**Background**

Many households now iron with a steam generator, which is too heavy and too hot to balance on an ordinary board. They also have little storage space and keep the board on end in a gap beside a cupboard. We want a folding household ironing board with an iron rest and a tray for the generator. One person must be able to set it up.

**Goals**

- Ironing surface at least 1,050 by 450 mm, padded, letting steam through.
- Working height from 700 to 870 mm, settable to within 5 mm of any height wanted.
- Bears 300 N anywhere on the centre line between the feet without sinking, on a polished floor too, and 100 N on either side edge.
- The tray carries a 6 kg generator with a base up to 360 by 200 mm and feet within 300 by 180 mm. The board doesn't tip with it at any height.
- A hot iron (200 °C) can be parked at the heel of the board or on the tray.
- The height release takes 15 to 50 N, so that it is easy to work but not set off by a brush of the hand.
- Nothing swings open while the board is carried, whichever way up.

**Constraints**

- Folded: at most 1,500 mm long, 650 mm wide and 150 mm thick. It must stand on end, leaning on a wall.
- Mass: at most 9 kg.
- It must accept our cord mast, whose foot needs a 4.5 mm round hole crossed by a slot of 11 by 2.5 mm.
- Indoor use, with steam, condensation and daily handling.
- 100,000 boards a year.
- Factory cost: at most €24.

# The design

**A big top through a 150 mm gap**

The folded limits shape everything. I make the top 1,200 mm long and 515 mm wide, which leaves length at the heel for an iron rest and a foot to stand on.

For the stand I take two crossed leg frames. The nose frame turns on a fixed axle near the heel; the upper end of the heel frame slides along two rails under the top. Both frames measure 483 mm from upper axle to crossing and 639 mm from there to the foot, so the top stays level at every height.

The legs are flat oval steel tube, 30 by 15 mm with a 0.7 mm wall, standing on the narrow side. Folded, the two frames lie side by side rather than one above the other, which keeps the package thin. Each leg is cranked sideways in steps of 17 mm: a tube's width, a 1.6 mm washer and play. The frames nest, and both pairs still reach their feet at 330 mm centres.

The worst case for a leg is 300 N above the nose foot at 700 mm height, on a floor without friction. With the board's own weight that foot carries about 340 N, or 170 N a leg. At the crossing, 170 N × 530 mm = 90 N m; over a section modulus of 337 mm³ at the axle's hole that is 267 MPa. Hence S355 for the legs. A cross tube of the same stock closes each frame against sway.

The deck could be mesh on a welded ring, but that is some 3 m of tube to bend, join and weld to the mesh. At 100,000 a year and €24 I prefer a pan drawn from 0.5 mm steel, with its rim rolled inward to an 8 mm bead for stiffness. Slots of 40 by 12 mm let the steam out. They stay clear of the rails, latch member and outriggers, which need whole metal to weld to. Two roll-formed Z rails, 0.8 mm thick, run lengthwise. A latch member joins them near mid-length, and tapered outriggers carry its line on to the edges.

**Holding any height on a polished floor**

A notched rail is the usual answer. At 700 mm the top moves 1.72 mm for each millimetre of slide, so coming within 5 mm of any height needs notches less than 6 mm apart, in thin sheet, with both sides engaging together. I choose a friction lock instead. A 10 mm rod is welded to the sleeve that joins the slides, and passes through a 10.5 mm hole in a hardened plate. A spring tilts the plate until the edges of the hole bite.

Load pushes the slides toward the nose and drags the plate further over. It locks by itself if the plate's pivot stands far enough from the rod: the biting edges are 4.1 mm apart along the rod, so at a friction coefficient of 0.1 I need 4.1 / (2 × 0.1) = 20.5 mm. I give it 26 mm, which holds down to about 0.08.

At 700 mm the pull is (300 + about 79 N of the board's weight) × 1.16 × cot 34° = 650 N. It bends the rod with up to 650 N × 26 mm = 17 N m, or 172 MPa, and the pull itself adds 8. Rod and sleeve are S355 too.

Raising the top pushes the rod the other way and it slips through, so once the board is unfolded, only lowering needs the lever. The lever squares the plate after 8.7°; at 13° its grip meets the deck, before the plate could bite backward at 17.4°. The same plate ends in a hook that snaps under the crossing axle when the board is folded, so one lever serves both locks.

At 870 mm the sleeve meets two tongues of the lock bracket, which stand out 174 mm. Plain strips of that length would buckle at about 72 N each; a lip of 8 mm, turned out along the upper edge, brings that to some 1,600 N.

**A tray that swings over the heel**

A fixed shelf behind the iron rest would need about 215 mm beyond the rest's back edge, 117 mm behind the top. With this top that makes over 1,530 mm folded, so it would have to be paid for in ironing surface. I hinge the tray instead. Shut, it lies over the cover; open, it has turned half a turn and its floor lies on a curb on the iron rest, held there by weight.

The tray is glass-filled polypropylene, 2.5 mm thick, with ribs on the working side. A silicone grid of 336 by 245 mm lies on the ribs, level under the generator's feet, and keeps a hot iron off the plastic. The rest is glass-filled nylon with silicone inserts. Two box-tube arms carry it, welded to a closed cross tube round the fixed axle.

To stay shut in carrying, the tray needs friction. Disc springs clamp the right fork on a hard fibre washer with about 1,190 N: 0.3 × 1,190 N × 5.9 mm = 2.1 N m at that washer, plus some under the springs, against an estimated 1.9 N m from the tray's weight. The left fork floats 1.2 mm each way on a headless pin, so moulding tolerances can't jam the hinge.

**Making and joining it**

Latch member, outriggers and bracket come off progressive dies, which ask for a pilot hole and generous bends. Legs are cut, bent, drilled and coped; axles, rod and lever are plated wire. Rest, tray, slides and caps are injection moulded with draft and even walls; silicone parts are compression moulded. Screws, nuts, washers, disc springs, axle caps, leg plugs, cord and cord lock are bought.

The under-frame is welded first, the outriggers are tucked under the deck's rim, and frame and deck are welded together. Top and leg frames are then powder coated. The rest is screwed on, then plate, lever, spring and rod go in, then slides, leg frames, axles and foot caps. Pads and cover follow, the drawstring pulls the skirt under the rim, and the tray comes last.

**Against the brief**

The changes asked for below aren't in the model yet, and hold up its release.

- Surface: met, 1,200 by 515 mm with the tray open, if the foam is specified open-celled, to pass steam. Shut, the tray covers the heel end to about 370 mm.
- Height: met, stepless through the range, with the stop at 870 mm.
- 300 N: met by calculation in frame and lock, if friction at the plate's edges is at least 0.08, with 267 MPa in the legs, 180 in the rod and 129 in the sleeve, all S355. The hardened plate sees 650 N × 21 mm over a section of 28 by 2.5 mm, about 470 MPa; its C45 must be hardened to some 40 HRC, to yield near 1,000. How far its edges mark the softer rod is to be tested. The deck isn't shown: the stress and sag of its slotted 0.5 mm sheet between the rails, 202 mm apart, have to be worked out.
- 100 N on a side edge: met at an outrigger, with about 84 of S235's 235 MPa. The edge, 257 mm out, lies inside the foot caps, so the board doesn't tip; the rim between supports is to be tested.
- Generator: the base fits, and the grid is met for feet over 10 mm wide. Joists and slats stand 15 mm apart, with gaps of 15 − 5 = 10 mm; at 30 mm apart, feet less than 25 mm wide could drop between the slats and let it rock. The middle joist and slat break off round the tray screw's nut, and a foot under 18 mm wide must keep off the well there. At 870 mm, with its feet at the grid's far edge, it tips with 59 N × 0.21 m = 12 N m, against about 41 N m from the board's weight, so stability is met. I expect the tray's far edge to sag about 6 mm. Stress and creep in the warm tray and its hinge aren't shown, and must be calculated.
- Hot iron: to be tested on the tray, and missed on the rest. There the nylon beside the inserts is level with their ridges and the curb stands 2 mm higher, so a hot sole may touch nylon, or the mast socket's TPU, which softens sooner. Silicone must stand above both in the sole's reach, and the open tray must lie on it, with its hinge raised to suit. By how much, and how the tray's beaded edge then clears the silicone, has to be worked out.
- Release force: missed. The spring is light, about 22 N, so that the legs' weight can draw the rod through as the top is lifted. With the top held up by hand, the grip therefore takes only 22 × 26 / 80 = 7 N at first, and reaches 15 N only near full lift; with weight on the lock it takes more. The lever needs its own return spring, (20 − 7) N × 80 mm = 1.04 N m, so that even the grip's tip, 100 mm out, takes 20 × 80 / 100 = 16 N. The plate must have free play on the lever, so as not to feel that spring as the top is raised; the grip under weight is to be tested against 50 N. Where the spring sits, and how the pinned plate gets its play, has to be worked out.
- Carrying: missed. The hook holds the legs, but the tray's friction is still to be tested, as its margin is thin once the springs settle. The close joists and slats cost about 1.2 N × 0.21 m = 0.25 N m of the tray's 1.9, and a jolt can beat the friction, so the shut tray needs a snap catch. What it grips, past the padded cover, has to be worked out.
- Folded size: met, 1,340 by 582 by 129 mm. It stands on its heel caps against a wall.
- Mass: missed, 9.9 kg. Aluminium leg frames would save some of it, but I stay with steel for the cost. Will the buyer take about 10 kg with the changes, or pay for aluminium? Until the answer is in, this stays open; how much aluminium saves has to be worked out.
- Cord mast: met, with the tray shut or open. The socket sits 140 mm from the middle, where the open tray's hollow edge leaves the rest free, about 17 mm from the mast's axis. Further out the tray would cover the keyhole, and mast and generator couldn't be used together. The mast must come out while the tray is swung over.
- Condensation: missed. Paint or zinc covers the frame, but the lock spring and the hinge's screws, nuts, steel washer and disc springs are only blackened, and the lever's pin only oiled, so they would rust; they need a zinc flake coating. Wear of paint and plating in daily handling is to be tested.
- Setting up alone: one lever frees both locks, and raising needs none; a trial by one person is still to come.
- Volume: pressing, roll forming and moulding suit 100,000 a year; how many stations the slower TIG welds need is still to be planned.
- Cost: not costed; parts, welding and assembly must be priced against €24 before release. The pressed deck, shared leg tube and single lever serve it.

One weakness lies outside the targets: the nose overhangs its foot. At 965 mm, which the legs could reach without the stop, about 97 N × 385 / 424 = 88 N pressed 50 mm from the tip would lift the heel with the tray open, and about 79 N with the tray shut. Feet further forward would lengthen the folded board. So the height stops at 870 mm, where it takes about 97 N × 474 / 315 = 146 N, or 133 N with the tray shut; whether that suffices is to be tested.

design.py (build123d, millimetres) builds the pieces and their assembly, and ends with product, the parts list, where each made piece names the folder of its shop programs. Its other words: bodies: what moves as one, the first standing still; joins: how the copies of a body hold; joints: a tree, each at 0 in the pose drawn; after: joints that move first; holds_by: the pair that keeps a setting, or hand, or load; lifted: off the floor for this move; flexible: thin and springy; stops: copies that meet at the end of a range; loops: pins that close a linkage; rocks: how it rocks; springs: their two ends; order: each copy with the way it comes from, and how far; show: about six seconds of the product at work; stands: false if it is held, hung or bolted down; in_place: wound, tied or threaded where it sits; carries: the load of its use; yearly: how many are made in a year; spec: the ratings, loads, sizes and flows of such a product. Part 1 of 2:

FILE: design.py
"""Folding ironing board with iron rest and hinged tray, folded and standing on its heel foot.

Sizes are those of the top: x across, y from heel to nose, z up from the deck's face.
"""
from functools import cache
from math import acos, asin, atan2, cos, degrees, hypot, radians, sin, tan

from build123d import *


# Top
TOP_ARCS = [(5950, 1.5), (86, 81), (2190, 19.8), (1840, 10), (104, 67.7)]  # radius and angle, from heel to nose
COVER_T, COVER_R = 0.4, 7
TUCK, BINDING_LAP, CORD_D, CORD_R, CORD_TAIL, TOGGLE_Y = 16, 6, 3, 14, 70, 1150  # skirt under the rim, its binding and drawstring
FELT_T, FELT_INSET, FOAM_T, FOAM_INSET = 2, 0.6, 5, 3.5
DECK_T, DECK_R, RIM_H, ROLL_R, ROLL_ANGLE = 0.5, 3, 18, 4, 270  # pressed pan with a rolled edge
VENT_L, VENT_W, VENT_PITCH, VENT_ROW, VENT_MARGIN, VENT_LAND = 40, 12, 52, 26, 18, 3  # steam slots, too narrow for the pads to sink in
CORD_INSET, CORD_Z = TUCK + CORD_D / 2, -RIM_H - COVER_T / 2
COVER_Z = FELT_T + FOAM_T + COVER_T

# Legs
LEG_W, LEG_X, FOOT_D, FOOT_L = 15, 165, 45, 576
LEG_H, LEG_WALL, FOOT_WALL = 30, 0.7, 0.7  # depth of the flat oval tube, and walls
CAP_D, CAP_L, CAP_R, COLLAR_D, COLLAR_L = 57, 22, 4, 49, 2
CAP_WALL, CAP_RIBS, CAP_GRIP = 3, 20, 0.9
NOSE_FOOT_Y, HEEL_FOOT_Y = 1167, -111
PIVOT_Y, AXLE_Z, CROSS_Z = 45, -37, -49  # upper axles and crossing axle
AXLE_D, AXLE_HOLE, AXLE_OUT, CHAMFER = 8, 8.4, 4, 0.5
LEG_END, COPE = 13, 15  # the cut tube passes its upper axle, and ends short of the foot's axis
NOSE_CRANKS, HEEL_CRANKS, CRANK_ANGLE, CRANK_R = (130,), (130, 865), 10, 100  # from the upper axle: the legs step aside to nest
NOSE_BRACE_AT, NOSE_BRACE_UP, HEEL_BRACE_AT, BREATHER_D = 50, 3, 560, 3  # a cross tube closes each frame against sway
WASHER_T, PLAY = 1.6, 0.2
HEIGHT = 870  # greatest working height
CROSS_Y = (NOSE_FOOT_Y + HEEL_FOOT_Y) / 2
SLIDER_Y = 2 * CROSS_Y - PIVOT_Y
FOLD = atan2(AXLE_Z - CROSS_Z, CROSS_Y - PIVOT_Y)
UPPER, LEG_L = (CROSS_Y - PIVOT_Y) / cos(FOLD), (NOSE_FOOT_Y - PIVOT_Y) / cos(FOLD)
FOOT_Z = AXLE_Z - LEG_L * sin(FOLD)
STEEP = asin((HEIGHT - COVER_Z + AXLE_Z - CAP_D / 2) / LEG_L)
STROKE = 2 * UPPER * (cos(FOLD) - cos(STEEP))
CRANK = LEG_W + WASHER_T + 2 * PLAY
NOSE_TOP_X, HEEL_MID_X, HEEL_TOP_X = LEG_X + CRANK, LEG_X - CRANK, LEG_X - 2 * CRANK
NOSE_BRACE_L, HEEL_BRACE_L = 2 * NOSE_TOP_X - LEG_W, 2 * HEEL_MID_X - LEG_W
FIXED_CAP_X, CROSS_CAP_X, SLIDER_CAP_X = (x + LEG_W / 2 + PLAY for x in (NOSE_TOP_X, LEG_X, HEEL_TOP_X))

# Frame under the deck
RAIL_T, RAIL_X, RAIL_Z, RAIL_FLANGE, RAIL_Y, RAIL_L = 0.8, 101, -24, 14, 24, 1060
MEMBER_T, MEMBER_W, MEMBER_H, PILOT_D = 1.2, 60, 20, 6
LATCH_Y, LATCH_HALF, SEAT_W, SEAT_Z, GUIDE_D, ACCESS_D = 517, 86, 70, -48, 11.5, 7
OUTRIGGER_T, OUTRIGGER_H, OUTRIGGER_TIP, OUTRIGGER_L = 0.8, 20, 8, 144
ARM_W, ARM_H, BOX_WALL, BOX_R, ARM_FROM, ARM_TO, PIVOT_MEMBER_W = 15, 20, 1, 2, -77, 68, 40
LATCH_Z, WEB_X = -DECK_T, RAIL_X - RAIL_T / 2
ARM_Z, PIVOT_MEMBER_L = RAIL_Z - ARM_H / 2, 2 * LEG_X - ARM_W

# Slider and lock
SLIDE_L, SLIDE_WALL, SLIDE_GAP, SLIDE_LIP, SLIDE_SHOE, SLIDE_PLAY = 36, 2.6, 1.6, 8, 16, 0.8
SLEEVE_W, SLEEVE_H, SLEEVE_PLAY = 15, 20, 0.3
ROD_D, ROD_TAIL_Y = 10, 482
NECK, CURL = 45, 270  # angles of an eye that is centred on its stem
LEVER_D, LEVER_Y, LEVER_Z, LIFT = 8, 508, -11, 13
LEVER_FROM, LEVER_STEP_X, LEVER_X, LEVER_GAP, LEVER_ANGLE, LEVER_R = -20, 22, 205, 0.8, 30, 16
GRIP_D, GRIP_L, GRIP_TIGHT, GRIP_RIBS, GRIP_RIB = 14, 72, 0.4, 6, 0.3
PLATE_T, PLATE_W, PLATE_R, PLATE_HOLE, PLATE_EYE, PLATE_L = 2.5, 28, 4, 10.5, 8.2, 38
KEY_D, KEY_L = 3, 12
HOOK_SEAT, HOOK_RISE, HOOK_REACH, HOOK_TIP, TAIL_L = 47.8, 3.5, 17.5, 1.5, 60  # the seat rises, so that the legs' weight can't cam it open
BRACKET_T, BRACKET_W, BRACKET_L, STOP_H, STOP_LIP = 1.5, 32, 54, 15, 8
SPRING_WIRE, SPRING_D, SPRING_COILS, SPRING_FREE = 1.6, 15, 5, 25.3
COCK = acos(ROD_D / hypot(PLATE_HOLE, PLATE_T)) - atan2(PLATE_T, PLATE_HOLE)  # the tilt at which the plate bites
PLATE_HOLE_AT = (LEVER_Z - AXLE_Z) / cos(COCK)
SPRING_Y = LATCH_Y - MEMBER_W / 2 + MEMBER_T
SPRING_L = LEVER_Y + (LEVER_Z - AXLE_Z - SPRING_D / 2) * tan(COCK) - PLATE_T / 2 / cos(COCK) - SPRING_Y
LEVER_DROP = LEVER_Z - RAIL_Z + LEVER_GAP + LEVER_D / 2  # pulled hard, the lever bears on the rail
HANDLE_L = (LEVER_DROP * cos(radians(LIFT)) - LEVER_Z - DECK_T - GRIP_D / 2) / sin(radians(LIFT))  # lifted, the grip meets the deck well before the plate bites backward, at 2 * COCK
LEVER_STOP_Y = LEVER_Y - HANDLE_L * cos(radians(LIFT)) - LEVER_DROP * sin(radians(LIFT))
SLIDE_X = RAIL_X + RAIL_FLANGE + SLIDE_PLAY
ROD_L = SLIDER_Y - SLEEVE_W / 2 - ROD_TAIL_Y
STOP_Y = SLIDER_Y - STROKE - SLEEVE_W / 2

# Iron rest
WALL, DRAFT = 2.5, 1
REST_FRONT, REST_BACK, REST_CORNER, REST_TIP, REST_R = -13, -117, (190, -9.5), (213, -57), 8
REST_EDGE, DISH_R, DISH_RIM = 1, 88, 1.5
REST_Z, DISH_DEPTH = 2, 8  # heights
LANDINGS, LANDING_Y, LANDING_W, LANDING_L = (69, 83), -96, 2.5, 15
LANDING_H, CURB_INSET, CURB_Y = 2, 2, -72  # the back border stands as high as the landings, and bears the open tray
INSERT_X, INSERT_BORDER, INSERT_T, RIDGE_H, FURROW_R, RIDGE_PITCH = 115, 5, 2, 1, 2.5, 6
STUDS, STUD_D, STUD_BEAD = [(128, -27), (128, -80), (194, -53)], 4, 5.2
SOCKET_AT, SOCKET_D, SOCKET_DOME, KEYHOLE_D, KEYHOLE_L, KEYHOLE_W = (-140, -42), 24, 17, 4.5, 11, 2.5
SPIGOT_D, SPIGOT_L, SPIGOT_GRIP, BARB, BARB_L = 16, 12, 0.5, 0.4, 3
SCREW_YS, SCREW_D, SCREW_L, BOSS_D, BOSS_HOLE, ARM_HOLE, HEAD_HOLE = (-22, -69), 4.2, 16, 8.4, 3.2, 5.5, 9
RIB_T, RIB_XS = 1.6, (30, 76)
REST_BASE = ARM_Z + ARM_H / 2
POCKET_Z = REST_Z - INSERT_T - RIDGE_H

# Tray, from its hinge line and the crown of its rim
HINGE_X, HINGE_Y, POST_W, POST_L = 181, -30, 12, 15
PIN_D, PIN_L, PIN_HOLE, NUT_SEAT, SHIM_T, DISC_T, DISC_H = 6, 25, 6.3, 5.9, 1.6, 0.7, 0.8  # M6 screws, nuts, washer and squeezed disc springs
BRAKE_D, FORK_PLAY = 16, 1.2  # the right fork is clamped to its post over a fibre washer, the left one floats
TRAY_L, TRAY_ARCS = 402, [(950, 10), (52, 62), (500, 13), (1200, 5)]
GROOVE_OUT, GROOVE_IN, BEVEL, BEAD_EDGE = 3, 12, 1.5, 1
TRAY_H, SKIRT_H, RELIEF = 24, 18, 1.5  # heights
ARCH_Y, ARCH_R = 60, 384
HORN = [(143, 33), (173, 2), (173, -8), (203, -8), (217, -30), (221, -40), (232, -40), (232, 33)]
RUN_OUT_X, RUN_OUT_Y, RUN_OUT_L = 219, -7, 12
FORK_FROM, FORK_TO, CHEEK_T, CHEEK_CUT = -8, 31, 3.5, 5.5
# Panels: far corner, far middle, near corner, near middle, corner radius
RAISED = [((151, 344), 367, (178, 245), 274, 4), ((185, 212), 237, (185, 202), 229, 3), ((190, 167), 197, (190, 90), 139, 4)]
SUNK = [((67, 357), 361, (100, 272), 280, 9), ((100, 184), 191, (85, 134), 144, 9)]
BOLT_Y, BOLT_D, BOLT_HOLE, BOLT_L = 167, 6, 6.6, 10
JOIST_H, JOIST_PITCH, WEB_Y, RAMP_Y = 8, 15, 44, 50  # ribs on the working side
SLAT_L, SLAT_W, SLAT_T, SLAT_GROOVE, SLAT_TIGHT, TIE_X = 336, 5, 3, 2.5, 0.5, 150  # silicone grid on the ribs
WELL_D, WELL_T, LUG_D, LUG_H = 18, 1.5, 9, 1.2  # the nut squeezes the well's floor down to the lug
JOIST_YS = [BOLT_Y + k * JOIST_PITCH for k in range(-5, 12)]
GUSSET_Y = JOIST_YS[0]
FLOOR_Z = TRAY_H - WALL
PAD_Z = FLOOR_Z - JOIST_H - SLAT_T
HINGE_Z = (COVER_Z + TRAY_H + REST_Z + LANDING_H) / 2  # open, the floor lies on curb and landings
POST_FACE = POST_W / 2 - (HINGE_Z - POCKET_Z) * tan(radians(DRAFT / 2))  # half widths at the hinge line
CHEEK_FACE = CHEEK_T / 2 - (HINGE_Z - COVER_Z) * tan(radians(DRAFT / 2))
CHEEK_X = POST_FACE + FORK_PLAY + CHEEK_FACE

SIDES = (1, -1)
LOW = (Align.CENTER, Align.CENTER, Align.MIN)
HIGH = (Align.CENTER, Align.CENTER, Align.MAX)


def outline(arcs, inset=0, run=0):
    """A face that is symmetric about y: from the origin through tangent arcs, then straight on."""
    with BuildSketch() as face:
        with BuildLine():
            end, way = Vector(0, inset), Vector(1, 0)
            for radius, angle in arcs:
                arc = JernArc(end, way, radius - inset, angle)
                end, way = arc @ 1, arc % 1
            if run:
                end = Line(end, end + way * run) @ 1
            mirror(about=Plane.YZ)
            Line(end, (-end.X, end.Y))
        make_face()
    return face.sketch


def course(start, way, moves):
    """A centre line in the xy plane: a number is a straight, (radius, angle) a bend to the left."""
    end, way = Vector(start), Vector(way)
    with BuildLine() as line:
        for move in moves:
            edge = JernArc(end, way, *move) if isinstance(move, tuple) else Line(end, end + way * move)
            end, way = edge @ 1, edge % 1
    return line.wire()


def crank(offset, radius, angle):
    """Two bends and the straight between them, which step a course aside; and the length that they take."""
    straight = (offset - 2 * radius * (1 - cos(radians(angle)))) / sin(radians(abs(angle)))
    return [(radius, angle), straight, (radius, -angle)], 2 * radius * sin(radians(abs(angle))) + straight * cos(radians(angle))


def neck(bend, eye):
    """The straight of an eye's neck, and how far from the eye's centre the neck begins."""
    straight = ((bend + eye) * cos(radians(NECK)) - bend) / sin(radians(NECK))
    return straight, (bend + eye) * sin(radians(NECK)) + straight * cos(radians(NECK))


def peg(d, length):
    """A round with draft: d across on z = 0, and wider above."""
    return Solid.make_cone(d / 2, d / 2 + length * tan(radians(DRAFT / 2)), length)


def rib(width, length, height):
    """A rib with draft, standing on z = 0."""
    return Solid.extrude_taper(Face.make_rect(width, length), (0, 0, height), DRAFT / 2)


def slab(inset, low, high, under=0, over=0):
    """The top's outline between two heights, with rounded edges."""
    with BuildPart() as body:
        with BuildSketch(Plane.XY.offset(low)):
            add(outline(TOP_ARCS, inset))
        extrude(amount=high - low)
        for radius, side in ((under, 0), (over, -1)):
            if radius:
                fillet(body.faces().sort_by(Axis.Z)[side].edges(), radius)
    return body.part


def hem(inset, *more):
    """Half the way round the top, from the middle of the heel to the nose."""
    return course((0, inset), (1, 0), [*((radius - inset, angle) for radius, angle in TOP_ARCS), *more])


@cache
def vents():
    """The deck stays whole over rails and cross members, and where the lever's grip stops."""
    field, ends = outline(TOP_ARCS, VENT_MARGIN).face(), (VENT_L / 2, -VENT_L / 2)
    lands = [(RAIL_X - RAIL_FLANGE / 2, RAIL_Y + RAIL_L / 2, RAIL_FLANGE, RAIL_L), (0, LATCH_Y, FOOT_L, MEMBER_W), (LEVER_X, LEVER_STOP_Y, GRIP_D, GRIP_D)]
    grid = [((k + row % 2 / 2) * VENT_PITCH, row * VENT_ROW) for row in range(2, 45) for k in range(-5, 5)]
    return [(x, y) for x, y in grid if all(field.is_inside((x + end, y)) for end in ends)
            and not any(abs(abs(x) - u) < (w + VENT_L) / 2 + VENT_LAND and abs(y - v) < (h + VENT_W) / 2 + VENT_LAND for u, v, w, h in lands)]


def make_deck(rolled=True):
    """A drawn pan with steam slots. Its rim is rolled inward, and stiffens nose and sides."""
    wall, roll = RIM_H - DECK_R - ROLL_R, ROLL_R - DECK_T / 2
    edge = [wall, (roll, ROLL_ANGLE)] if rolled else [wall + roll * radians(ROLL_ANGLE)]
    slot = extrude(SlotOverall(VENT_L, VENT_W), DECK_R, both=True)
    with BuildPart() as deck:
        with BuildSketch(Plane.YZ):
            trace(course((COVER_T + DECK_R, -DECK_T / 2), (-1, 0), [(DECK_R - DECK_T / 2, 90), *edge]), DECK_T)
        sweep(path=outline(TOP_ARCS).wire())
        add(slab(COVER_T + DECK_R, -DECK_T, 0))
        with Locations(vents()):
            add(slot, mode=Mode.SUBTRACT, clean=False)
    return deck.part


def make_felt_pad():
    return slab(FELT_INSET, 0, FELT_T)


def make_foam_pad():
    return slab(FOAM_INSET, FELT_T, FELT_T + FOAM_T)


def make_cover():
    with BuildPart() as cover:
        add(slab(0, -RIM_H - COVER_T, COVER_Z, ROLL_R + COVER_T, COVER_R))
        add(slab(COVER_T, -RIM_H, COVER_Z - COVER_T, ROLL_R, COVER_R - COVER_T), mode=Mode.SUBTRACT)
        add(slab(TUCK, -RIM_H - COVER_T, -RIM_H), mode=Mode.SUBTRACT)
    return cover.part


def make_rail():
    bend = 1.5 * RAIL_T
    flange, web = RAIL_FLANGE - bend, -RAIL_Z - DECK_T - RAIL_T - 2 * bend
    with BuildPart() as rail:
        with BuildSketch(Plane.XZ):
            trace(course((-RAIL_FLANGE, -DECK_T - RAIL_T / 2), (1, 0), [flange, (bend, -90), web, (bend, 90), flange]), RAIL_T)
        extrude(amount=RAIL_L / 2, both=True)
    return rail.part


def channel(length, width, depth, t):
    """A channel along x, open downward, with its back on z = 0."""
    bend = 1.5 * t
    side = depth - 2 * t
    with BuildPart() as body:
        with BuildSketch(Plane.YZ):
            trace(course(((t - width) / 2, -depth), (0, 1), [side, (bend, -90), width - 4 * t, (bend, -90), side]), t)
        extrude(amount=length / 2, both=True)
    return body.part


def make_latch_member():
    """Its back carries the middle of the deck, and its sides reach the rails' webs. A punch reaches the lever's pin through both."""
    with BuildPart() as member:
        add(channel(2 * LATCH_HALF, MEMBER_W, MEMBER_H, MEMBER_T))
        with Locations([(0, side * (MEMBER_W - MEMBER_T) / 2, -MEMBER_H) for side in SIDES]):
            Box(2 * WEB_X, MEMBER_T, MEMBER_H - 3 * MEMBER_T, align=LOW)
        with BuildSketch(Plane.XZ.offset(MEMBER_W / 2)):  # the spring's seat, which guides the rod
            with Locations((0, -MEMBER_H)):
                Rectangle(SEAT_W, LATCH_Z - SEAT_Z - MEMBER_H, align=(Align.CENTER, Align.MAX))
            with Locations((0, AXLE_Z - LATCH_Z)):
                Circle(GUIDE_D / 2, mode=Mode.SUBTRACT)
        extrude(amount=-MEMBER_T)
        with Locations((0, 0, LEVER_Z - LATCH_Z)):
            Cylinder(ACCESS_D / 2, MEMBER_W, rotation=(90, 0, 0), mode=Mode.SUBTRACT)
        Hole(PILOT_D / 2)
    return member.part


def make_outrigger():
    """Carries the line of the latch member on from a rail, and tapers to end inside the rim."""
    end = OUTRIGGER_L / 2
    with BuildPart() as member:
        add(channel(OUTRIGGER_L, MEMBER_W, OUTRIGGER_H, OUTRIGGER_T))
        with BuildSketch(Plane.XZ):
            Polygon((-end, -OUTRIGGER_H), (end, -OUTRIGGER_H), (end, -OUTRIGGER_TIP), align=None)
        extrude(amount=MEMBER_W, both=True, mode=Mode.SUBTRACT)
        Hole(PILOT_D / 2)
    return member.part


def make_lock_bracket():
    """Its cheeks bear the lever, and stop the crossing axle when folded and the sleeve at full height."""
    top = LATCH_Z - MEMBER_T
    depth = top - CROSS_Z - AXLE_D / 2
    with BuildPart() as bracket:
        add(channel(BRACKET_L, BRACKET_W, depth, BRACKET_T), rotation=(0, 0, 90))
        for x in (-BRACKET_W / 2, BRACKET_W / 2 - BRACKET_T):
            with Locations((x, 0, -depth)):
                Box(BRACKET_T, STOP_Y - LATCH_Y, STOP_H, align=Align.MIN)
        with Locations([(side * (BRACKET_W / 2 - BRACKET_T + STOP_LIP / 2), STOP_Y - LATCH_Y, STOP_H - depth) for side in SIDES]):  # lips keep the long tongues from buckling
            Box(STOP_LIP, STOP_Y - LATCH_Y - BRACKET_L / 2 - 2 * BRACKET_T, BRACKET_T, align=(Align.CENTER, Align.MAX, Align.MAX))
        with Locations((0, LEVER_Y - LATCH_Y, LEVER_Z - top)):
            Cylinder(AXLE_HOLE / 2, BRACKET_W, rotation=(0, 90, 0), mode=Mode.SUBTRACT)
        Hole(PILOT_D / 2)
    return bracket.part


def box_tube(plane, width, height, length):
    with BuildPart() as body:
        with BuildSketch(plane):
            RectangleRounded(width, height, BOX_R)
            RectangleRounded(width - 2 * BOX_WALL, height - 2 * BOX_WALL, BOX_R - BOX_WALL, mode=Mode.SUBTRACT)
        extrude(amount=length)
    return body.part


def make_pivot_member():
    """A closed tube round the fixed axle. It takes the tray's moment from the arms to the feet of the rails' webs."""
    return box_tube(Plane.YZ.offset(-PIVOT_MEMBER_L / 2), PIVOT_MEMBER_W, ARM_H, PIVOT_MEMBER_L)


def make_rest_arm():
    """The screws' heads pass through the lower wall and clamp the upper one."""
    with BuildPart() as arm:
        add(box_tube(Plane.XZ.offset(-ARM_TO), ARM_W, ARM_H, ARM_TO - ARM_FROM))
        with Locations([(0, y) for y in SCREW_YS]):
            Cylinder(ARM_HOLE / 2, ARM_H, align=LOW, mode=Mode.SUBTRACT)
            Cylinder(HEAD_HOLE / 2, ARM_H, align=HIGH, mode=Mode.SUBTRACT)
        with Locations((0, PIVOT_Y, AXLE_Z - ARM_Z)):
            Cylinder(AXLE_HOLE / 2, ARM_W, rotation=(0, 90, 0), mode=Mode.SUBTRACT)
    return arm.part


def leg_course(cranks):
    step, length = crank(CRANK, CRANK_R, CRANK_ANGLE)
    moves, y = [], -LEG_END
    for start in cranks:
        moves, y = [*moves, start - y, *step], start + length
    return [*moves, LEG_L - COPE - y]


def flat_oval():
    with BuildSketch() as section:
        SlotOverall(LEG_H, LEG_W)
        SlotOverall(LEG_H - 2 * LEG_WALL, LEG_W - 2 * LEG_WALL, mode=Mode.SUBTRACT)
    return section.sketch


def make_leg(cranks):
    """Flat oval tube along y from its upper axle; it steps toward -x, and is coped to the foot."""
    with BuildPart() as leg:
        with BuildSketch(Plane.XZ.offset(LEG_END)):
            add(flat_oval(), rotation=90)
        sweep(path=course((0, -LEG_END), (0, 1), leg_course(cranks)))
        for y, d in ((0, AXLE_HOLE), (UPPER, AXLE_HOLE), (LEG_L, FOOT_D)):
            with Locations((0, y)):
                Cylinder(d / 2, 6 * CRANK, rotation=(0, 90, 0), mode=Mode.SUBTRACT)
    return leg.part


def make_brace(length):
    """Lies flat between the legs of a frame. A hole lets the air out as it is welded."""
    with BuildPart() as brace:
        with BuildSketch(Plane.YZ):
            add(flat_oval())
        extrude(amount=length / 2, both=True)
        Cylinder(BREATHER_D / 2, LEG_W, align=HIGH, mode=Mode.SUBTRACT)
    return brace.part

def make_foot():
    with BuildPart() as foot:
        with BuildSketch(Plane.YZ):
            Circle(FOOT_D / 2)
            Circle(FOOT_D / 2 - FOOT_WALL, mode=Mode.SUBTRACT)
        extrude(amount=FOOT_L / 2, both=True)
    return foot.part


def make_foot_cap():
    """The tube's end lies on z = 0. Ribs grip the tube, and stand out of the mouth as a collar."""
    mouth = CAP_WALL - CAP_L
    with BuildPart() as cap:
        with BuildSketch(Plane.XY.offset(mouth)):
            Circle(CAP_D / 2)
        extrude(amount=CAP_L, taper=DRAFT / 2)
        fillet(cap.edges().sort_by(Axis.Z)[-1], CAP_R)
        Cylinder(CAP_D / 2 - CAP_WALL, CAP_L, align=HIGH, mode=Mode.SUBTRACT)
        for outside, length in ((CAP_D - CAP_WALL, -mouth), (COLLAR_D, COLLAR_L - mouth)):
            with BuildSketch():
                with PolarLocations(FOOT_D / 2, CAP_RIBS):
                    Rectangle(outside - FOOT_D, CAP_WALL)
                Circle((FOOT_D - CAP_GRIP) / 2, mode=Mode.SUBTRACT)
            extrude(amount=-length)
    return cap.part


def bar(d, length):
    with BuildPart() as body:
        Cylinder(d / 2, length, rotation=(0, 90, 0))
        chamfer(body.edges().filter_by(GeomType.CIRCLE), CHAMFER)
    return body.part


def make_axle(cap_x):
    return bar(AXLE_D, 2 * (cap_x + AXLE_OUT))


def make_lock_rod():
    return bar(ROD_D, ROD_L)


def make_sleeve():
    return box_tube(Plane.YZ.offset(-SLIDE_X), SLEEVE_W, SLEEVE_H, 2 * SLIDE_X)

def make_slide():
    """A socket over the sleeve's end, with the axle's bearing. The rail's flange runs between shoe and lip."""
    shoe, side, floor = RAIL_Z - AXLE_Z, SLEEVE_W / 2 + SLEEVE_PLAY + SLIDE_WALL, -SLEEVE_H / 2 - SLEEVE_PLAY - SLIDE_WALL
    under, lip = shoe - SLIDE_WALL, shoe + SLIDE_GAP + SLIDE_WALL
    with BuildPart() as slide:
        with BuildSketch(Plane.YZ):
            Polygon((-side, floor), (side, floor), (SLIDE_L / 2, under), (SLIDE_L / 2, lip), (-SLIDE_L / 2, lip), (-SLIDE_L / 2, under), align=None)
        extrude(amount=SLIDE_WALL)
        with BuildSketch(Plane.YZ):
            with Locations((0, shoe - SLIDE_WALL / 2)):
                Rectangle(SLIDE_L, SLIDE_WALL)
            with Locations((0, (floor + under) / 2)):
                Rectangle(2 * side, under - floor)
            RectangleRounded(SLEEVE_W + 2 * SLEEVE_PLAY, SLEEVE_H + 2 * SLEEVE_PLAY, BOX_R, mode=Mode.SUBTRACT)
        extrude(amount=-SLIDE_SHOE, taper=DRAFT / 2)
        with BuildSketch(Plane.YZ):
            with Locations((0, lip - SLIDE_WALL / 2)):
                Rectangle(SLIDE_L, SLIDE_WALL)
        extrude(amount=-SLIDE_LIP, taper=DRAFT / 2)
        with BuildSketch(Plane.YZ):
            Circle(AXLE_HOLE / 2 + SLIDE_WALL)
        extrude(amount=HEEL_TOP_X - LEG_W / 2 - PLAY - SLIDE_X, taper=DRAFT)
        with Locations(Plane.YZ):
            Hole(AXLE_HOLE / 2)
    return slide.part


def make_lock_plate():
    """About the lever. The eye takes the lever, the hole bites the rod, the hook catches the crossing axle."""
    bend, eye = PLATE_R + PLATE_T / 2, (PLATE_EYE + PLATE_T) / 2
    straight, start = neck(bend, eye)
    with BuildPart() as plate:
        with BuildSketch(Plane.YZ):
            trace(course((0, -PLATE_L), (0, 1), [PLATE_L - start, (bend, NECK), straight, (eye, -CURL)]), PLATE_T)
        extrude(amount=PLATE_W / 2, both=True)
        with Locations((-PLATE_W / 2, 0, -TAIL_L)):
            Box(PLATE_W / 2 - bend, PLATE_T, TAIL_L - PLATE_L, align=(Align.MIN, Align.CENTER, Align.MIN))
        with BuildSketch(Plane.XY.offset(-TAIL_L)):
            trace(course((-bend, 0), (1, 0), [(bend, 90)]), PLATE_T)
        extrude(amount=TAIL_L - HOOK_SEAT)
        with BuildSketch(Plane.YZ):
            Polygon((bend, -HOOK_SEAT), (bend, -TAIL_L), (HOOK_REACH, HOOK_RISE - HOOK_SEAT - HOOK_TIP), (HOOK_REACH, HOOK_RISE - HOOK_SEAT), align=None)
        extrude(amount=PLATE_T / 2, both=True)
        with Locations((0, 0, -PLATE_HOLE_AT)):
            Cylinder(PLATE_HOLE / 2, PLATE_T, rotation=(90, 0, 0), mode=Mode.SUBTRACT)
        Cylinder(KEY_D / 2, PLATE_W, rotation=(90 - degrees(COCK), 0, 0), mode=Mode.SUBTRACT)
    return plate.part


def lever_course():
    step, length = crank(LEVER_DROP, LEVER_R, -LEVER_ANGLE)
    return [LEVER_STEP_X - LEVER_FROM, *step, LEVER_X - LEVER_R - LEVER_STEP_X - length]


def make_lever():
    """About its shaft; it steps down to pass under the rail."""
    with BuildPart() as lever:
        with BuildLine():
            add(Plane.XZ * course((LEVER_FROM, 0), (1, 0), lever_course()))
            add(Pos(Z=-LEVER_DROP) * course((LEVER_X - LEVER_R, 0), (1, 0), [(LEVER_R, -90), HANDLE_L - LEVER_R]))
        with BuildSketch(Plane.YZ.offset(LEVER_FROM)):
            Circle(LEVER_D / 2)
        sweep()
        Cylinder(KEY_D / 2, 2 * LEVER_D, rotation=(90, 0, 0), mode=Mode.SUBTRACT)
    return lever.part


def make_grip():
    """The lever's end lies on z = 0; the mouth is below."""
    with BuildPart() as grip:
        with Locations((0, 0, GRIP_D / 2)):
            Cylinder(GRIP_D / 2, GRIP_L, align=HIGH)
        fillet(grip.edges().sort_by(Axis.Z)[-1], GRIP_D / 2 - PLAY)
        with BuildSketch():
            Circle((LEVER_D - GRIP_TIGHT) / 2)
            with PolarLocations((LEVER_D - GRIP_TIGHT) / 2 + GRIP_RIB, GRIP_RIBS):  # ribs that are squeezed on the lever
                Circle(2 * GRIP_RIB, mode=Mode.SUBTRACT)
        extrude(amount=-GRIP_L, mode=Mode.SUBTRACT)
        Cone(LEVER_D / 2 - 1, 1, LEVER_D / 2, align=LOW, mode=Mode.SUBTRACT)
    return grip.part


def make_spring():
    with BuildPart() as spring:
        Cylinder(SPRING_D / 2, SPRING_L, align=LOW)
        Hole(SPRING_D / 2 - SPRING_WIRE)
    return spring.part


def crescent(far, far_middle, near, near_middle, radius, inset=0):
    """A panel between two arcs, symmetric about y."""
    with BuildSketch() as panel:
        with BuildLine():
            ThreePointArc(far, (0, far_middle), (-far[0], far[1]))
            Line((-far[0], far[1]), (-near[0], near[1]))
            ThreePointArc((-near[0], near[1]), (0, near_middle), near)
            Line(near, far)
        make_face()
        fillet(panel.vertices(), radius)
        if inset:
            offset(amount=-inset)
    return panel.sketch


def rest_plan(inset=0):
    return crescent(REST_CORNER, REST_FRONT, REST_TIP, REST_BACK, REST_R, inset)


def dish(grow=0):
    """The shallow ball-shaped recess inside a bevelled rim; grown by a wall, its underside."""
    rim, floor = (DISH_R - DISH_RIM + grow, -DISH_RIM - grow), (0, -DISH_DEPTH - grow)
    with BuildPart() as ball:
        with BuildSketch(Plane.YZ.shift_origin((0, REST_FRONT, REST_Z))):
            with BuildLine():
                Polyline(floor, (0, DISH_RIM), (DISH_R + DISH_RIM + grow, DISH_RIM), rim)
                TangentArc(floor, rim, tangent=(1, 0))
            make_face()
        revolve(axis=Axis((0, REST_FRONT, 0), (0, 0, 1)))
    return ball.part


def insert_plan(side, inset=0):
    with BuildSketch() as plan:
        add(rest_plan(INSERT_BORDER + inset))
        split(bisect_by=Plane.YZ.offset(side * (INSERT_X + inset)), keep=Keep.TOP if side > 0 else Keep.BOTTOM)
    return plan.sketch


@cache
def rest_body():
    with BuildPart() as body:
        with BuildSketch(Plane.XY.offset(REST_BASE)):
            add(rest_plan())
        extrude(amount=REST_Z - REST_BASE, taper=DRAFT)
        chamfer(body.faces().sort_by(Axis.Z)[-1].edges(), REST_EDGE)
        add(dish(), mode=Mode.SUBTRACT)
        with BuildSketch(Plane.XY.offset(POCKET_Z)):
            add([insert_plan(-1), insert_plan(1)])
        extrude(amount=REST_Z - POCKET_Z, mode=Mode.SUBTRACT)
        with BuildSketch(Plane.XY.offset(REST_Z)):
            add(rest_plan(CURB_INSET))
            add(rest_plan(INSERT_BORDER), mode=Mode.SUBTRACT)
            with Locations((0, CURB_Y)):
                Rectangle(4 * HINGE_X, -CURB_Y, align=(Align.CENTER, Align.MIN), mode=Mode.SUBTRACT)
            with Locations([(side * x, LANDING_Y) for x in LANDINGS for side in SIDES]):
                SlotOverall(LANDING_L, LANDING_W, rotation=90)
        extrude(amount=LANDING_H)
        with BuildSketch(Plane.XY.offset(POCKET_Z)):  # hinge posts, each with a pocket for its nut
            with GridLocations(2 * HINGE_X, 0, 2, 1), Locations((0, HINGE_Y)):
                RectangleRounded(POST_W, POST_L, 1)
        extrude(amount=HINGE_Z + POST_L / 2 - POCKET_Z, taper=DRAFT / 2)
        with BuildSketch(Plane.XY.offset(HINGE_Z - NUT_SEAT)):
            with GridLocations(2 * HINGE_X, 0, 2, 1), Locations((0, HINGE_Y)):
                Rectangle(2 * (POST_FACE - WALL + PLAY), POST_L - 2 * (WALL - PLAY))
        extrude(amount=POST_L, taper=-DRAFT / 2, mode=Mode.SUBTRACT)
    return body.part


@cache
def rest_room():
    """The hollow under the rest, between its ribs and bosses."""
    top = Plane.XY.offset(REST_Z - WALL)
    down, depth = Plane(top.origin, z_dir=(0, 0, -1), x_dir=(1, 0, 0)), REST_Z - WALL - REST_BASE
    with BuildPart() as room:
        with BuildSketch(Plane.XY.offset(REST_BASE)):
            add(rest_plan(WALL))
        extrude(amount=depth, taper=DRAFT)
        add(dish(WALL), mode=Mode.SUBTRACT)
        with Locations([(side * (INSERT_X - WALL + REST_TIP[0] / 2), 0, POCKET_Z - WALL) for side in SIDES]):
            Box(REST_TIP[0], -4 * REST_BACK, depth, align=LOW, mode=Mode.SUBTRACT)
        ribs = [(side * x, 0, RIB_T, -4 * REST_BACK) for x in (*RIB_XS, LEG_X) for side in SIDES] + [(0, SCREW_YS[1], 2 * LEG_X, RIB_T)]
        for x, y, width, length in ribs:
            with BuildSketch(down):
                with Locations((x, -y)):
                    Rectangle(width, length)
            extrude(amount=depth, taper=DRAFT / 2, mode=Mode.SUBTRACT)
        with Locations([(side * LEG_X, y, REST_BASE) for y in SCREW_YS for side in SIDES]):
            add(peg(BOSS_D, depth), mode=Mode.SUBTRACT)
        with Locations([(side * LEG_X, y, POCKET_Z - WALL) for y in SCREW_YS for side in SIDES]):
            add(peg(BOSS_HOLE, POCKET_Z - WALL - REST_BASE), rotation=(180, 0, 0))
        with Locations((*SOCKET_AT, POCKET_Z - SPIGOT_L)):
            add(peg(SPIGOT_D + 2 * RIB_T, SPIGOT_L), mode=Mode.SUBTRACT)
            add(peg(SPIGOT_D + RIB_T, POCKET_Z - SPIGOT_L - REST_BASE), rotation=(180, 0, 0))
        with BuildSketch(Plane.XY.offset(POCKET_Z - WALL)):  # cores under the posts
            with GridLocations(2 * HINGE_X, 0, 2, 1), Locations((0, HINGE_Y)):
                Rectangle(POST_W - 2 * WALL, POST_L - 2 * WALL)
        extrude(amount=HINGE_Z - NUT_SEAT - POCKET_Z, taper=DRAFT / 2)
    return room.part


def make_iron_rest():
    with BuildPart() as rest:
        add(rest_body())
        add(rest_room(), mode=Mode.SUBTRACT)
        with Locations([(side * x, y, POCKET_Z) for x, y in STUDS for side in SIDES]):
            Cylinder(STUD_D / 2, WALL, align=HIGH, mode=Mode.SUBTRACT)
        with Locations((*SOCKET_AT, POCKET_Z - SPIGOT_L)):
            add(peg(SPIGOT_D - SPIGOT_GRIP, SPIGOT_L), mode=Mode.SUBTRACT)
        with Locations((0, HINGE_Y, HINGE_Z)):
            Cylinder(PIN_HOLE / 2, 4 * HINGE_X, rotation=(0, 90, 0), mode=Mode.SUBTRACT)
    return rest.part


def make_insert(side):
    """The ridges slant the same way on both sides."""
    plan = insert_plan(side, PLAY)
    with BuildPart() as insert:
        extrude(plan, INSERT_T + RIDGE_H, dir=(0, 0, 1))
        with Locations(Pos(side * LEG_X, SOCKET_AT[1], INSERT_T + FURROW_R) * Rot(0, 0, 45)):
            with GridLocations(0, RIDGE_PITCH, 1, 25):
                Cylinder(FURROW_R, 2 * INSERT_X, rotation=(0, 90, 0), mode=Mode.SUBTRACT)
        with Locations((side * HINGE_X, HINGE_Y)):
            Box(POST_W + 2 * PLAY, POST_L + 2 * PLAY, 4 * INSERT_T, mode=Mode.SUBTRACT)
        if side < 0:
            with Locations(SOCKET_AT):
                Hole(SOCKET_D / 2 + PLAY, 2 * INSERT_T)
        with Locations([(side * x, y) for x, y in STUDS]):
            Cylinder(STUD_D / 2, WALL, align=HIGH)
            with Locations((0, 0, -WALL)):
                Cone(STUD_D / 4, STUD_BEAD / 2, STUD_D, align=HIGH)
    return insert.part


def make_socket():
    """A ring round a sunk dome, whose keyhole takes the pinched foot of a cord mast. The open tray's hollow edge leaves it free."""
    high = REST_Z - POCKET_Z
    with BuildPart() as socket:
        with BuildSketch(Plane.XZ):
            with BuildLine():
                Polyline((SOCKET_DOME / 2, high / 2), (SOCKET_DOME / 2 + 1, high), (SOCKET_D / 2, high), (SOCKET_D / 2, 0), (0, 0), (0, high))
                TangentArc((0, high), (SOCKET_DOME / 2, high / 2), tangent=(1, 0))
            make_face()
        revolve(axis=Axis.Z)
        with Locations((0, 0, -SPIGOT_L)):
            add(peg(SPIGOT_D, SPIGOT_L))
            Cone(SPIGOT_D / 2 - 2 * BARB, SPIGOT_D / 2 + BARB, BARB_L, align=HIGH)
        add(peg(SPIGOT_D - 2 * RIB_T, SPIGOT_L + BARB_L), rotation=(180, 0, 0), mode=Mode.SUBTRACT)
        with BuildSketch():
            Circle(KEYHOLE_D / 2)
            SlotOverall(KEYHOLE_L, KEYHOLE_W)
        extrude(amount=high, mode=Mode.SUBTRACT)
    return socket.part


def tray_plan(inset, arch_inset):
    with BuildSketch() as plan:
        add(Pos(0, TRAY_L) * outline(TRAY_ARCS, inset, TRAY_L / 2).rotate(Axis.Z, 180))
        with Locations((0, ARCH_Y - ARCH_R)):
            Circle(ARCH_R + arch_inset, mode=Mode.SUBTRACT)
    return plan.sketch


def cheek():
    """One side of a hinge fork; its corner is cut to swing clear of the rest. The fork has no bar across its end, which would strike the post"""
    with BuildPart() as side:
        with Locations((0, (FORK_FROM + FORK_TO) / 2)):
            add(rib(CHEEK_T, FORK_TO - FORK_FROM, TRAY_H + RELIEF))
        chamfer(side.edges().group_by(Axis.Z)[-1].sort_by(Axis.Y)[0], CHEEK_CUT)
        fillet(side.faces().sort_by(Axis.Z)[-1].edges().filter_by(Axis.Y), BEAD_EDGE)
    return side.part


@cache
def tray_body():
    """The rim is a hollow wall: skirt, crown and inner wall. Panels stiffen the floor."""
    bead = TRAY_H + RELIEF
    with BuildPart() as body:
        extrude(tray_plan(0, 0), SKIRT_H, taper=DRAFT)
        fillet(body.faces().sort_by(Axis.Z)[-1].edges(), RELIEF)
        extrude(Pos(Z=SKIRT_H) * -tray_plan(GROOVE_OUT, WALL).face(), SKIRT_H - WALL, taper=DRAFT, mode=Mode.SUBTRACT)
        extrude(tray_plan(GROOVE_IN, 0), bead, taper=DRAFT)
        chamfer(body.faces().sort_by(Axis.Z)[-1].edges(), BEAD_EDGE)
        extrude(Pos(Z=TRAY_H) * tray_plan(GROOVE_IN + WALL, WALL), RELIEF, mode=Mode.SUBTRACT)
        for panel in RAISED:
            loft([Pos(Z=TRAY_H) * crescent(*panel), Pos(Z=bead) * crescent(*panel, BEVEL)], ruled=True)
        for panel in SUNK:
            loft([Pos(Z=bead) * crescent(*panel), Pos(Z=TRAY_H) * crescent(*panel, BEVEL)], ruled=True, mode=Mode.SUBTRACT)
        with BuildSketch():
            Polygon(*HORN, align=None)
            with Locations((HINGE_X, 0)):
                Rectangle(2 * CHEEK_X - CHEEK_T, POST_L + 2 * WALL, mode=Mode.SUBTRACT)
            mirror(about=Plane.YZ)
        extrude(amount=WALL)
        for side in SIDES:  # the bead runs out on each horn
            for z, width, length in ((0, WALL, RUN_OUT_L), (TRAY_H, RIB_T, WALL)):
                with BuildSketch(Plane.XY.offset(z)), Locations((side * RUN_OUT_X, RUN_OUT_Y)):
                    Rectangle(width, length, align=(Align.CENTER, Align.MAX))
            loft(ruled=True)
        with Locations([(side * HINGE_X + k * CHEEK_X, 0) for side in SIDES for k in SIDES]):
            add(cheek())
    return body.part


@cache
def tray_room():
    """The tray's working side. Joists span the floor; webs and gussets tie rim and forks to where the open tray lies on the curb."""
    with BuildPart() as room:
        with BuildSketch() as plan:
            add(tray_plan(GROOVE_IN + WALL, WALL))
            fillet(plan.vertices().group_by(Axis.Y)[0], WALL)
        extrude(amount=FLOOR_Z, taper=DRAFT)
        fillet(room.faces().sort_by(Axis.Z)[-1].edges(), WALL / 2)
        with BuildSketch(Plane.XY.offset(FLOOR_Z)):
            add([crescent(*panel, WALL) for panel in RAISED])
            add([crescent(*panel, -WALL - BEVEL) for panel in SUNK], mode=Mode.SUBTRACT)
        extrude(amount=RELIEF)
        inner, outer, root = HINGE_X - CHEEK_X, HINGE_X + CHEEK_X, FLOOR_Z + RELIEF
        for places, size in (([(0, y) for y in JOIST_YS], (2 * TRAY_L, RIB_T, JOIST_H + RELIEF)),
                             ([(side * inner, TRAY_L / 2) for side in SIDES], (RIB_T, TRAY_L, JOIST_H + RELIEF)),
                             ([(side * x, GUSSET_Y / 2) for x in (inner, outer) for side in SIDES], (RIB_T, GUSSET_Y, root)),
                             ([(side * (inner + GUSSET_Y / 2), WEB_Y) for side in SIDES], (GUSSET_Y, RIB_T, root))):
            with Locations([(x, y, root) for x, y in places]):
                add(rib(*size), rotation=(180, 0, 0), mode=Mode.SUBTRACT)
        with BuildSketch(*[Plane.YZ.offset(side * HINGE_X) for side in SIDES]):  # the gussets slope down to the first joist
            Polygon((RAMP_Y, 0), (GUSSET_Y, 0), (GUSSET_Y, FLOOR_Z - JOIST_H), (GUSSET_Y - RIB_T, FLOOR_Z - JOIST_H), align=None)
        extrude(amount=CHEEK_X + RIB_T, both=True)
        with Locations((0, BOLT_Y, FLOOR_Z)):
            Cylinder(WELL_D / 2 + WALL + PLAY, 2 * JOIST_H, align=HIGH)  # the middle joist breaks off round the nut's well
            Cylinder(LUG_D / 2, LUG_H, align=HIGH, mode=Mode.SUBTRACT)
    return room.part


def moulded_tray():
    with BuildPart() as tray:
        add(tray_body())
        add(tray_room(), mode=Mode.SUBTRACT)
    return tray.part


def make_tray():
    with BuildPart() as tray:
        add(moulded_tray())
        with Locations((0, BOLT_Y)):
            Hole(BOLT_HOLE / 2)
        with Locations((0, 0, HINGE_Z - COVER_Z)):
            Cylinder(PIN_HOLE / 2, 2 * (HINGE_X + CHEEK_X + CHEEK_T), rotation=(0, 90, 0), mode=Mode.SUBTRACT)
    return tray.part


def make_tray_pad():
    """A level grid that bears a generator, and keeps a hot iron off the tray. Each slat grips a joist, and the screw clamps the well"""
    with BuildPart() as pad:
        with Locations([(0, y, PAD_Z) for y in JOIST_YS]):
            Box(SLAT_L, SLAT_W, SLAT_T + SLAT_GROOVE, align=LOW)
        with Locations([(x, JOIST_YS[0], PAD_Z) for x in (-TIE_X, 0, TIE_X)]):
            Box(SLAT_W, JOIST_YS[-1] - JOIST_YS[0], SLAT_T, align=(Align.CENTER, Align.MIN, Align.MIN))
        with Locations([(0, y, PAD_Z + SLAT_T) for y in JOIST_YS]):
            Box(SLAT_L, RIB_T - SLAT_TIGHT, SLAT_GROOVE, align=LOW, mode=Mode.SUBTRACT)
        with Locations((0, BOLT_Y, PAD_Z)):
            Cylinder(WELL_D / 2 + WALL, FLOOR_Z - PAD_Z, align=LOW)
            Cylinder(WELL_D / 2, FLOOR_Z - PAD_Z - WELL_T, align=LOW, mode=Mode.SUBTRACT)
            Cylinder(LUG_D / 2, FLOOR_Z - PAD_Z, align=LOW, mode=Mode.SUBTRACT)
    return pad.part

# Bought parts
def make_binding():
    """Tape that is folded round the drawstring and sewn on both sides of the skirt; it is open at the nose."""
    with BuildPart() as tape:
        with BuildSketch(Plane.YZ):
            with Locations((CORD_INSET, 0)):
                Circle(CORD_D / 2 + COVER_T)
                Rectangle(BINDING_LAP + CORD_D / 2, 3 * COVER_T, align=(Align.MAX, Align.CENTER))
                Circle(CORD_D / 2, mode=Mode.SUBTRACT)
                Rectangle(TUCK, COVER_T, align=(Align.MAX, Align.CENTER), mode=Mode.SUBTRACT)
        sweep(path=hem(CORD_INSET))
        mirror(about=Plane.YZ)
    return tape.part


def make_drawstring():
    """Both ends leave the binding at the nose, and run back through the cord lock."""
    with BuildPart() as cord:
        with BuildSketch(Plane.YZ):
            with Locations((CORD_INSET, 0)):
                Circle(CORD_D / 2)
        sweep(path=hem(CORD_INSET, (CORD_R, 90), CORD_TAIL))
        mirror(about=Plane.YZ)
    return cord.part


def make_cord_lock():
    """A barrel whose sprung plunger pinches both ends of the cord."""
    d, length, button_d, button_l, eye_l, eye_w = 12, 20, 8, 17, 6, 3
    with BuildPart() as lock:
        Cylinder(d / 2, length, rotation=(0, 90, 0))
        Cylinder(button_d / 2, button_l, rotation=(0, 90, 0), align=LOW)
        fillet(lock.edges().filter_by(GeomType.CIRCLE).group_by(Axis.X)[0], d / 4)
        with BuildSketch(Plane.XZ):
            SlotOverall(eye_l, eye_w)
        extrude(amount=d, both=True, mode=Mode.SUBTRACT)
    return lock.part


def make_screw(d, length, head_d, head_h, point):
    """Pan head with a cross recess."""
    with BuildPart() as screw:
        Cylinder(head_d / 2, head_h, align=LOW)
        fillet(screw.edges().sort_by(Axis.Z)[-1], head_h / 2)
        Cylinder(d / 2, length, align=HIGH)
        chamfer(screw.edges().sort_by(Axis.Z)[0], point)
        with Locations(Pos(Z=head_h), Pos(Z=head_h) * Rot(0, 0, 90)):
            Box(d, d / 5, head_h, mode=Mode.SUBTRACT)
    return screw.part

def make_hinge_screw():
    """ISO 7380 M6: button head with a hexagon socket."""
    head_d, head_h, key = 10.5, 3.3, 4
    with BuildPart() as screw:
        Cylinder(head_d / 2, head_h, align=LOW)
        fillet(screw.edges().sort_by(Axis.Z)[-1], 0.85 * head_h)
        Cylinder(PIN_D / 2, PIN_L, align=HIGH)
        chamfer(screw.edges().sort_by(Axis.Z)[0], 0.6)
        with BuildSketch(Plane.XY.offset(head_h)):
            RegularPolygon(key / 2, 6, major_radius=False)
        extrude(amount=-0.6 * head_h, mode=Mode.SUBTRACT)
    return screw.part


def make_hinge_pin():
    """ISO 4026 M6: without a head it can't pinch the fork."""
    key = 3
    with BuildPart() as pin:
        Cylinder(PIN_D / 2, PIN_L, align=HIGH)
        chamfer(pin.edges().filter_by(GeomType.CIRCLE), 0.6)
        with BuildSketch():
            RegularPolygon(key / 2, 6, major_radius=False)
        extrude(amount=-key, mode=Mode.SUBTRACT)
    return pin.part


def make_nut(d, flats, height, collar_d, collar_from, collar_to):
    """A hexagon with a round collar: a flange below, or the locking ring above."""
    with BuildPart() as nut:
        with BuildSketch():
            RegularPolygon(flats / 2, 6, major_radius=False)
        extrude(amount=height)
        with Locations((0, 0, collar_from)):
            Cylinder(collar_d / 2, collar_to - collar_from, align=LOW)
        Hole(d / 2)
    return nut.part


def make_washer(bore, d, t):
    with BuildPart() as washer:
        Cylinder(d / 2, t, align=LOW)
        Hole(bore / 2)
    return washer.part


def make_disc_spring():
    """DIN 2093 A 12.5, squeezed from 1 to its working height."""
    d, bore = 12.5, 6.2
    with BuildPart() as disc:
        with BuildSketch(Plane.XZ):
            Polygon((d / 2, 0), (d / 2, DISC_T), (bore / 2, DISC_H), (bore / 2, DISC_H - DISC_T), align=None)
        revolve(axis=Axis.Z)
    return disc.part


def make_leg_plug():
    """The tube's end lies on z = 0; three fins grip its bore."""
    head, deep, skin, fin, tight = 2.5, 9, 1.2, 0.8, 0.05
    with BuildPart() as plug:
        with BuildSketch():
            SlotOverall(LEG_H, LEG_W)
        extrude(amount=head)
        fillet(plug.faces().sort_by(Axis.Z)[-1].edges(), head / 2)
        layers = [(LEG_WALL + skin, 0, deep, Mode.ADD), *[(LEG_WALL - tight, k * deep / 4, fin, Mode.ADD) for k in (1, 2, 3)], (LEG_WALL + 2 * skin, 0, deep, Mode.SUBTRACT)]
        for inset, start, length, mode in layers:
            with BuildSketch(Plane.XY.offset(-start)):
                SlotOverall(LEG_H - 2 * inset, LEG_W - 2 * inset)
            extrude(amount=-length, mode=mode)
    return plug.part


def make_lever_pin():
    """ISO 8752, as pressed into its hole from 3.3 to 3.5 across."""
    wall = 0.6
    with BuildPart() as pin:
        Cylinder(KEY_D / 2, KEY_L)
        chamfer(pin.edges().filter_by(GeomType.CIRCLE), wall, wall / 2)
        Hole(KEY_D / 2 - wall)
        with Locations((0, -KEY_D / 2)):
            Box(0.12 * KEY_D, KEY_D, KEY_L, mode=Mode.SUBTRACT)
    return pin.part


def make_axle_cap():
    """Domed push-on cap. The sprung teeth in its base are drawn into the axle that they bite."""
    d, height, sheet, bite = 16, 6.3, 0.4, 0.3
    with BuildPart() as cap:
        for inset, mode in ((0, Mode.ADD), (sheet, Mode.SUBTRACT)):
            with BuildSketch(Plane.XZ):
                with Locations((0, inset)):
                    section = Rectangle(d / 2 - inset, height - 2 * inset, align=Align.MIN)
                fillet(section.vertices().sort_by(Axis((0, 0, 0), (1, 1, 0)))[-1], d / 4 - inset)
            revolve(axis=Axis.Z, mode=mode)
        Cylinder((AXLE_D - bite) / 2, 2 * sheet, mode=Mode.SUBTRACT)
    return cap.part


STAND = Pos(0, 0, CAP_D / 2 - HEEL_FOOT_Y) * Rot(90, 0, 0)  # on its heel foot, the cover toward -y


def at(x, y, z):
    return list((STAND * Pos(x, y, z)).position)


def way(x, y, z):
    return [round(v, 6) for v in (STAND * Pos(x, y, z)).position - STAND.position]


if __name__ == "__main__":
    pivot, cross, slider = (STAND * Pos(0, y, z) for y, z in ((PIVOT_Y, AXLE_Z), (CROSS_Y, CROSS_Z), (SLIDER_Y, AXLE_Z)))
    nose, heel = pivot * Rot(-degrees(FOLD), 0, 0), slider * Rot(0, 0, 180) * Rot(-degrees(FOLD), 0, 0)
    nose_tops = [nose * Pos(side * NOSE_TOP_X, 0) * Rot(0, 90 - side * 90, 0) for side in SIDES]
    heel_tops = [heel * Pos(-side * HEEL_TOP_X, 0) * Rot(0, 90 - side * 90, 0) for side in SIDES]
    lever, tray = STAND * Pos(0, LEVER_Y, LEVER_Z), STAND * Pos(0, HINGE_Y, COVER_Z)
    hinges = [STAND * Pos(side * HINGE_X, HINGE_Y, HINGE_Z) * Rot(0, -side * 90, 0) for side in SIDES]  # z points inward
    fork, pair = CHEEK_X + CHEEK_FACE, DISC_H + DISC_T  # two nested pairs of disc springs face each other
    rail, outrigger, arm, slide = make_rail(), make_outrigger(), make_rest_arm(), make_slide()
    nose_leg, heel_leg, leg_plug, foot, foot_cap = make_leg(NOSE_CRANKS), make_leg(HEEL_CRANKS), make_leg_plug(), make_foot(), make_foot_cap()
    axle_cap, washer, rest_screw = make_axle_cap(), make_washer(8.4, 16, WASHER_T), make_screw(SCREW_D, SCREW_L, 8, 3.4, 1.5)
    hinge_nut, disc = make_nut(PIN_D, 10, 5.2, 9.4, 5.2, 7), make_disc_spring()

    def ends(place, x):
        return [place * Pos(side * x, 0, 0) * Rot(0, side * 90, 0) for side in SIDES]

    assembly = Compound(children=[
        STAND * make_deck(),  # Deck-1
        STAND * make_felt_pad(),  # Felt pad-1
        STAND * make_foam_pad(),  # Foam pad-1
        STAND * make_cover(),  # Cover-1
        STAND * Pos(Z=CORD_Z) * make_binding(),  # Binding-1
        STAND * Pos(Z=CORD_Z) * make_drawstring(),  # Drawstring-1
        STAND * Pos(0, TOGGLE_Y, CORD_Z) * make_cord_lock(),  # Cord lock-1
        *[STAND * Pos(side * RAIL_X, RAIL_Y + RAIL_L / 2) * Rot(0, 0, 90 - side * 90) * rail for side in SIDES],  # Rail
        STAND * Pos(0, PIVOT_Y, ARM_Z) * make_pivot_member(),  # Pivot member-1
        STAND * Pos(0, LATCH_Y, LATCH_Z) * make_latch_member(),  # Latch member-1
        *[STAND * Pos(side * (WEB_X + RAIL_T + OUTRIGGER_L / 2), LATCH_Y, LATCH_Z) * Rot(0, 0, 90 - side * 90) * outrigger for side in SIDES],  # Outrigger
        STAND * Pos(0, LATCH_Y, LATCH_Z - MEMBER_T) * make_lock_bracket(),  # Lock bracket-1
        *[STAND * Pos(side * LEG_X, 0, ARM_Z) * arm for side in SIDES],  # Rest arm
        *[top * nose_leg for top in nose_tops],  # Nose leg
        *[top * heel_leg for top in heel_tops],  # Heel leg
        nose * Pos(0, NOSE_BRACE_AT, NOSE_BRACE_UP) * make_brace(NOSE_BRACE_L),  # Nose brace-1
        heel * Pos(0, HEEL_BRACE_AT) * make_brace(HEEL_BRACE_L),  # Heel brace-1
        *[top * Pos(0, -LEG_END) * Rot(90, 0, 90) * leg_plug for top in nose_tops + heel_tops],  # Leg plug
        *[frame * Pos(0, LEG_L) * foot for frame in (nose, heel)],  # Foot
        *[place * foot_cap for y in (NOSE_FOOT_Y, HEEL_FOOT_Y) for place in ends(STAND * Pos(0, y, FOOT_Z), FOOT_L / 2)],  # Foot cap
        pivot * make_axle(FIXED_CAP_X),  # Fixed axle-1
        cross * make_axle(CROSS_CAP_X),  # Crossing axle-1
        slider * make_axle(SLIDER_CAP_X),  # Sliding axle-1
        *[place * axle_cap for place in ends(pivot, FIXED_CAP_X) + ends(cross, CROSS_CAP_X) + ends(slider, SLIDER_CAP_X)],  # Axle cap
        *[place * washer for place in ends(pivot, LEG_X + ARM_W / 2 + PLAY) + ends(cross, HEEL_MID_X + LEG_W / 2 + PLAY)],  # Washer
        *[slider * Rot(0, 0, 90 - side * 90) * Pos(SLIDE_X, 0) * slide for side in SIDES],  # Slide
        slider * make_sleeve(),  # Sleeve-1
        STAND * Pos(0, ROD_TAIL_Y + ROD_L / 2, AXLE_Z) * Rot(0, 0, 90) * make_lock_rod(),  # Lock rod-1
        lever * Rot(degrees(COCK), 0, 0) * make_lock_plate(),  # Lock plate-1
        lever * make_lever(),  # Lever-1
        lever * Rot(90, 0, 0) * make_lever_pin(),  # Lever pin-1
        lever * Pos(LEVER_X, -HANDLE_L, -LEVER_DROP) * Rot(90, 0, 0) * make_grip(),  # Grip-1
        STAND * Pos(0, SPRING_Y, AXLE_Z) * Rot(-90, 0, 0) * make_spring(),  # Lock spring-1
        STAND * make_iron_rest(),  # Iron rest-1
        STAND * Pos(Z=POCKET_Z) * make_insert(-1),  # Left insert-1
        STAND * Pos(Z=POCKET_Z) * make_insert(1),  # Right insert-1
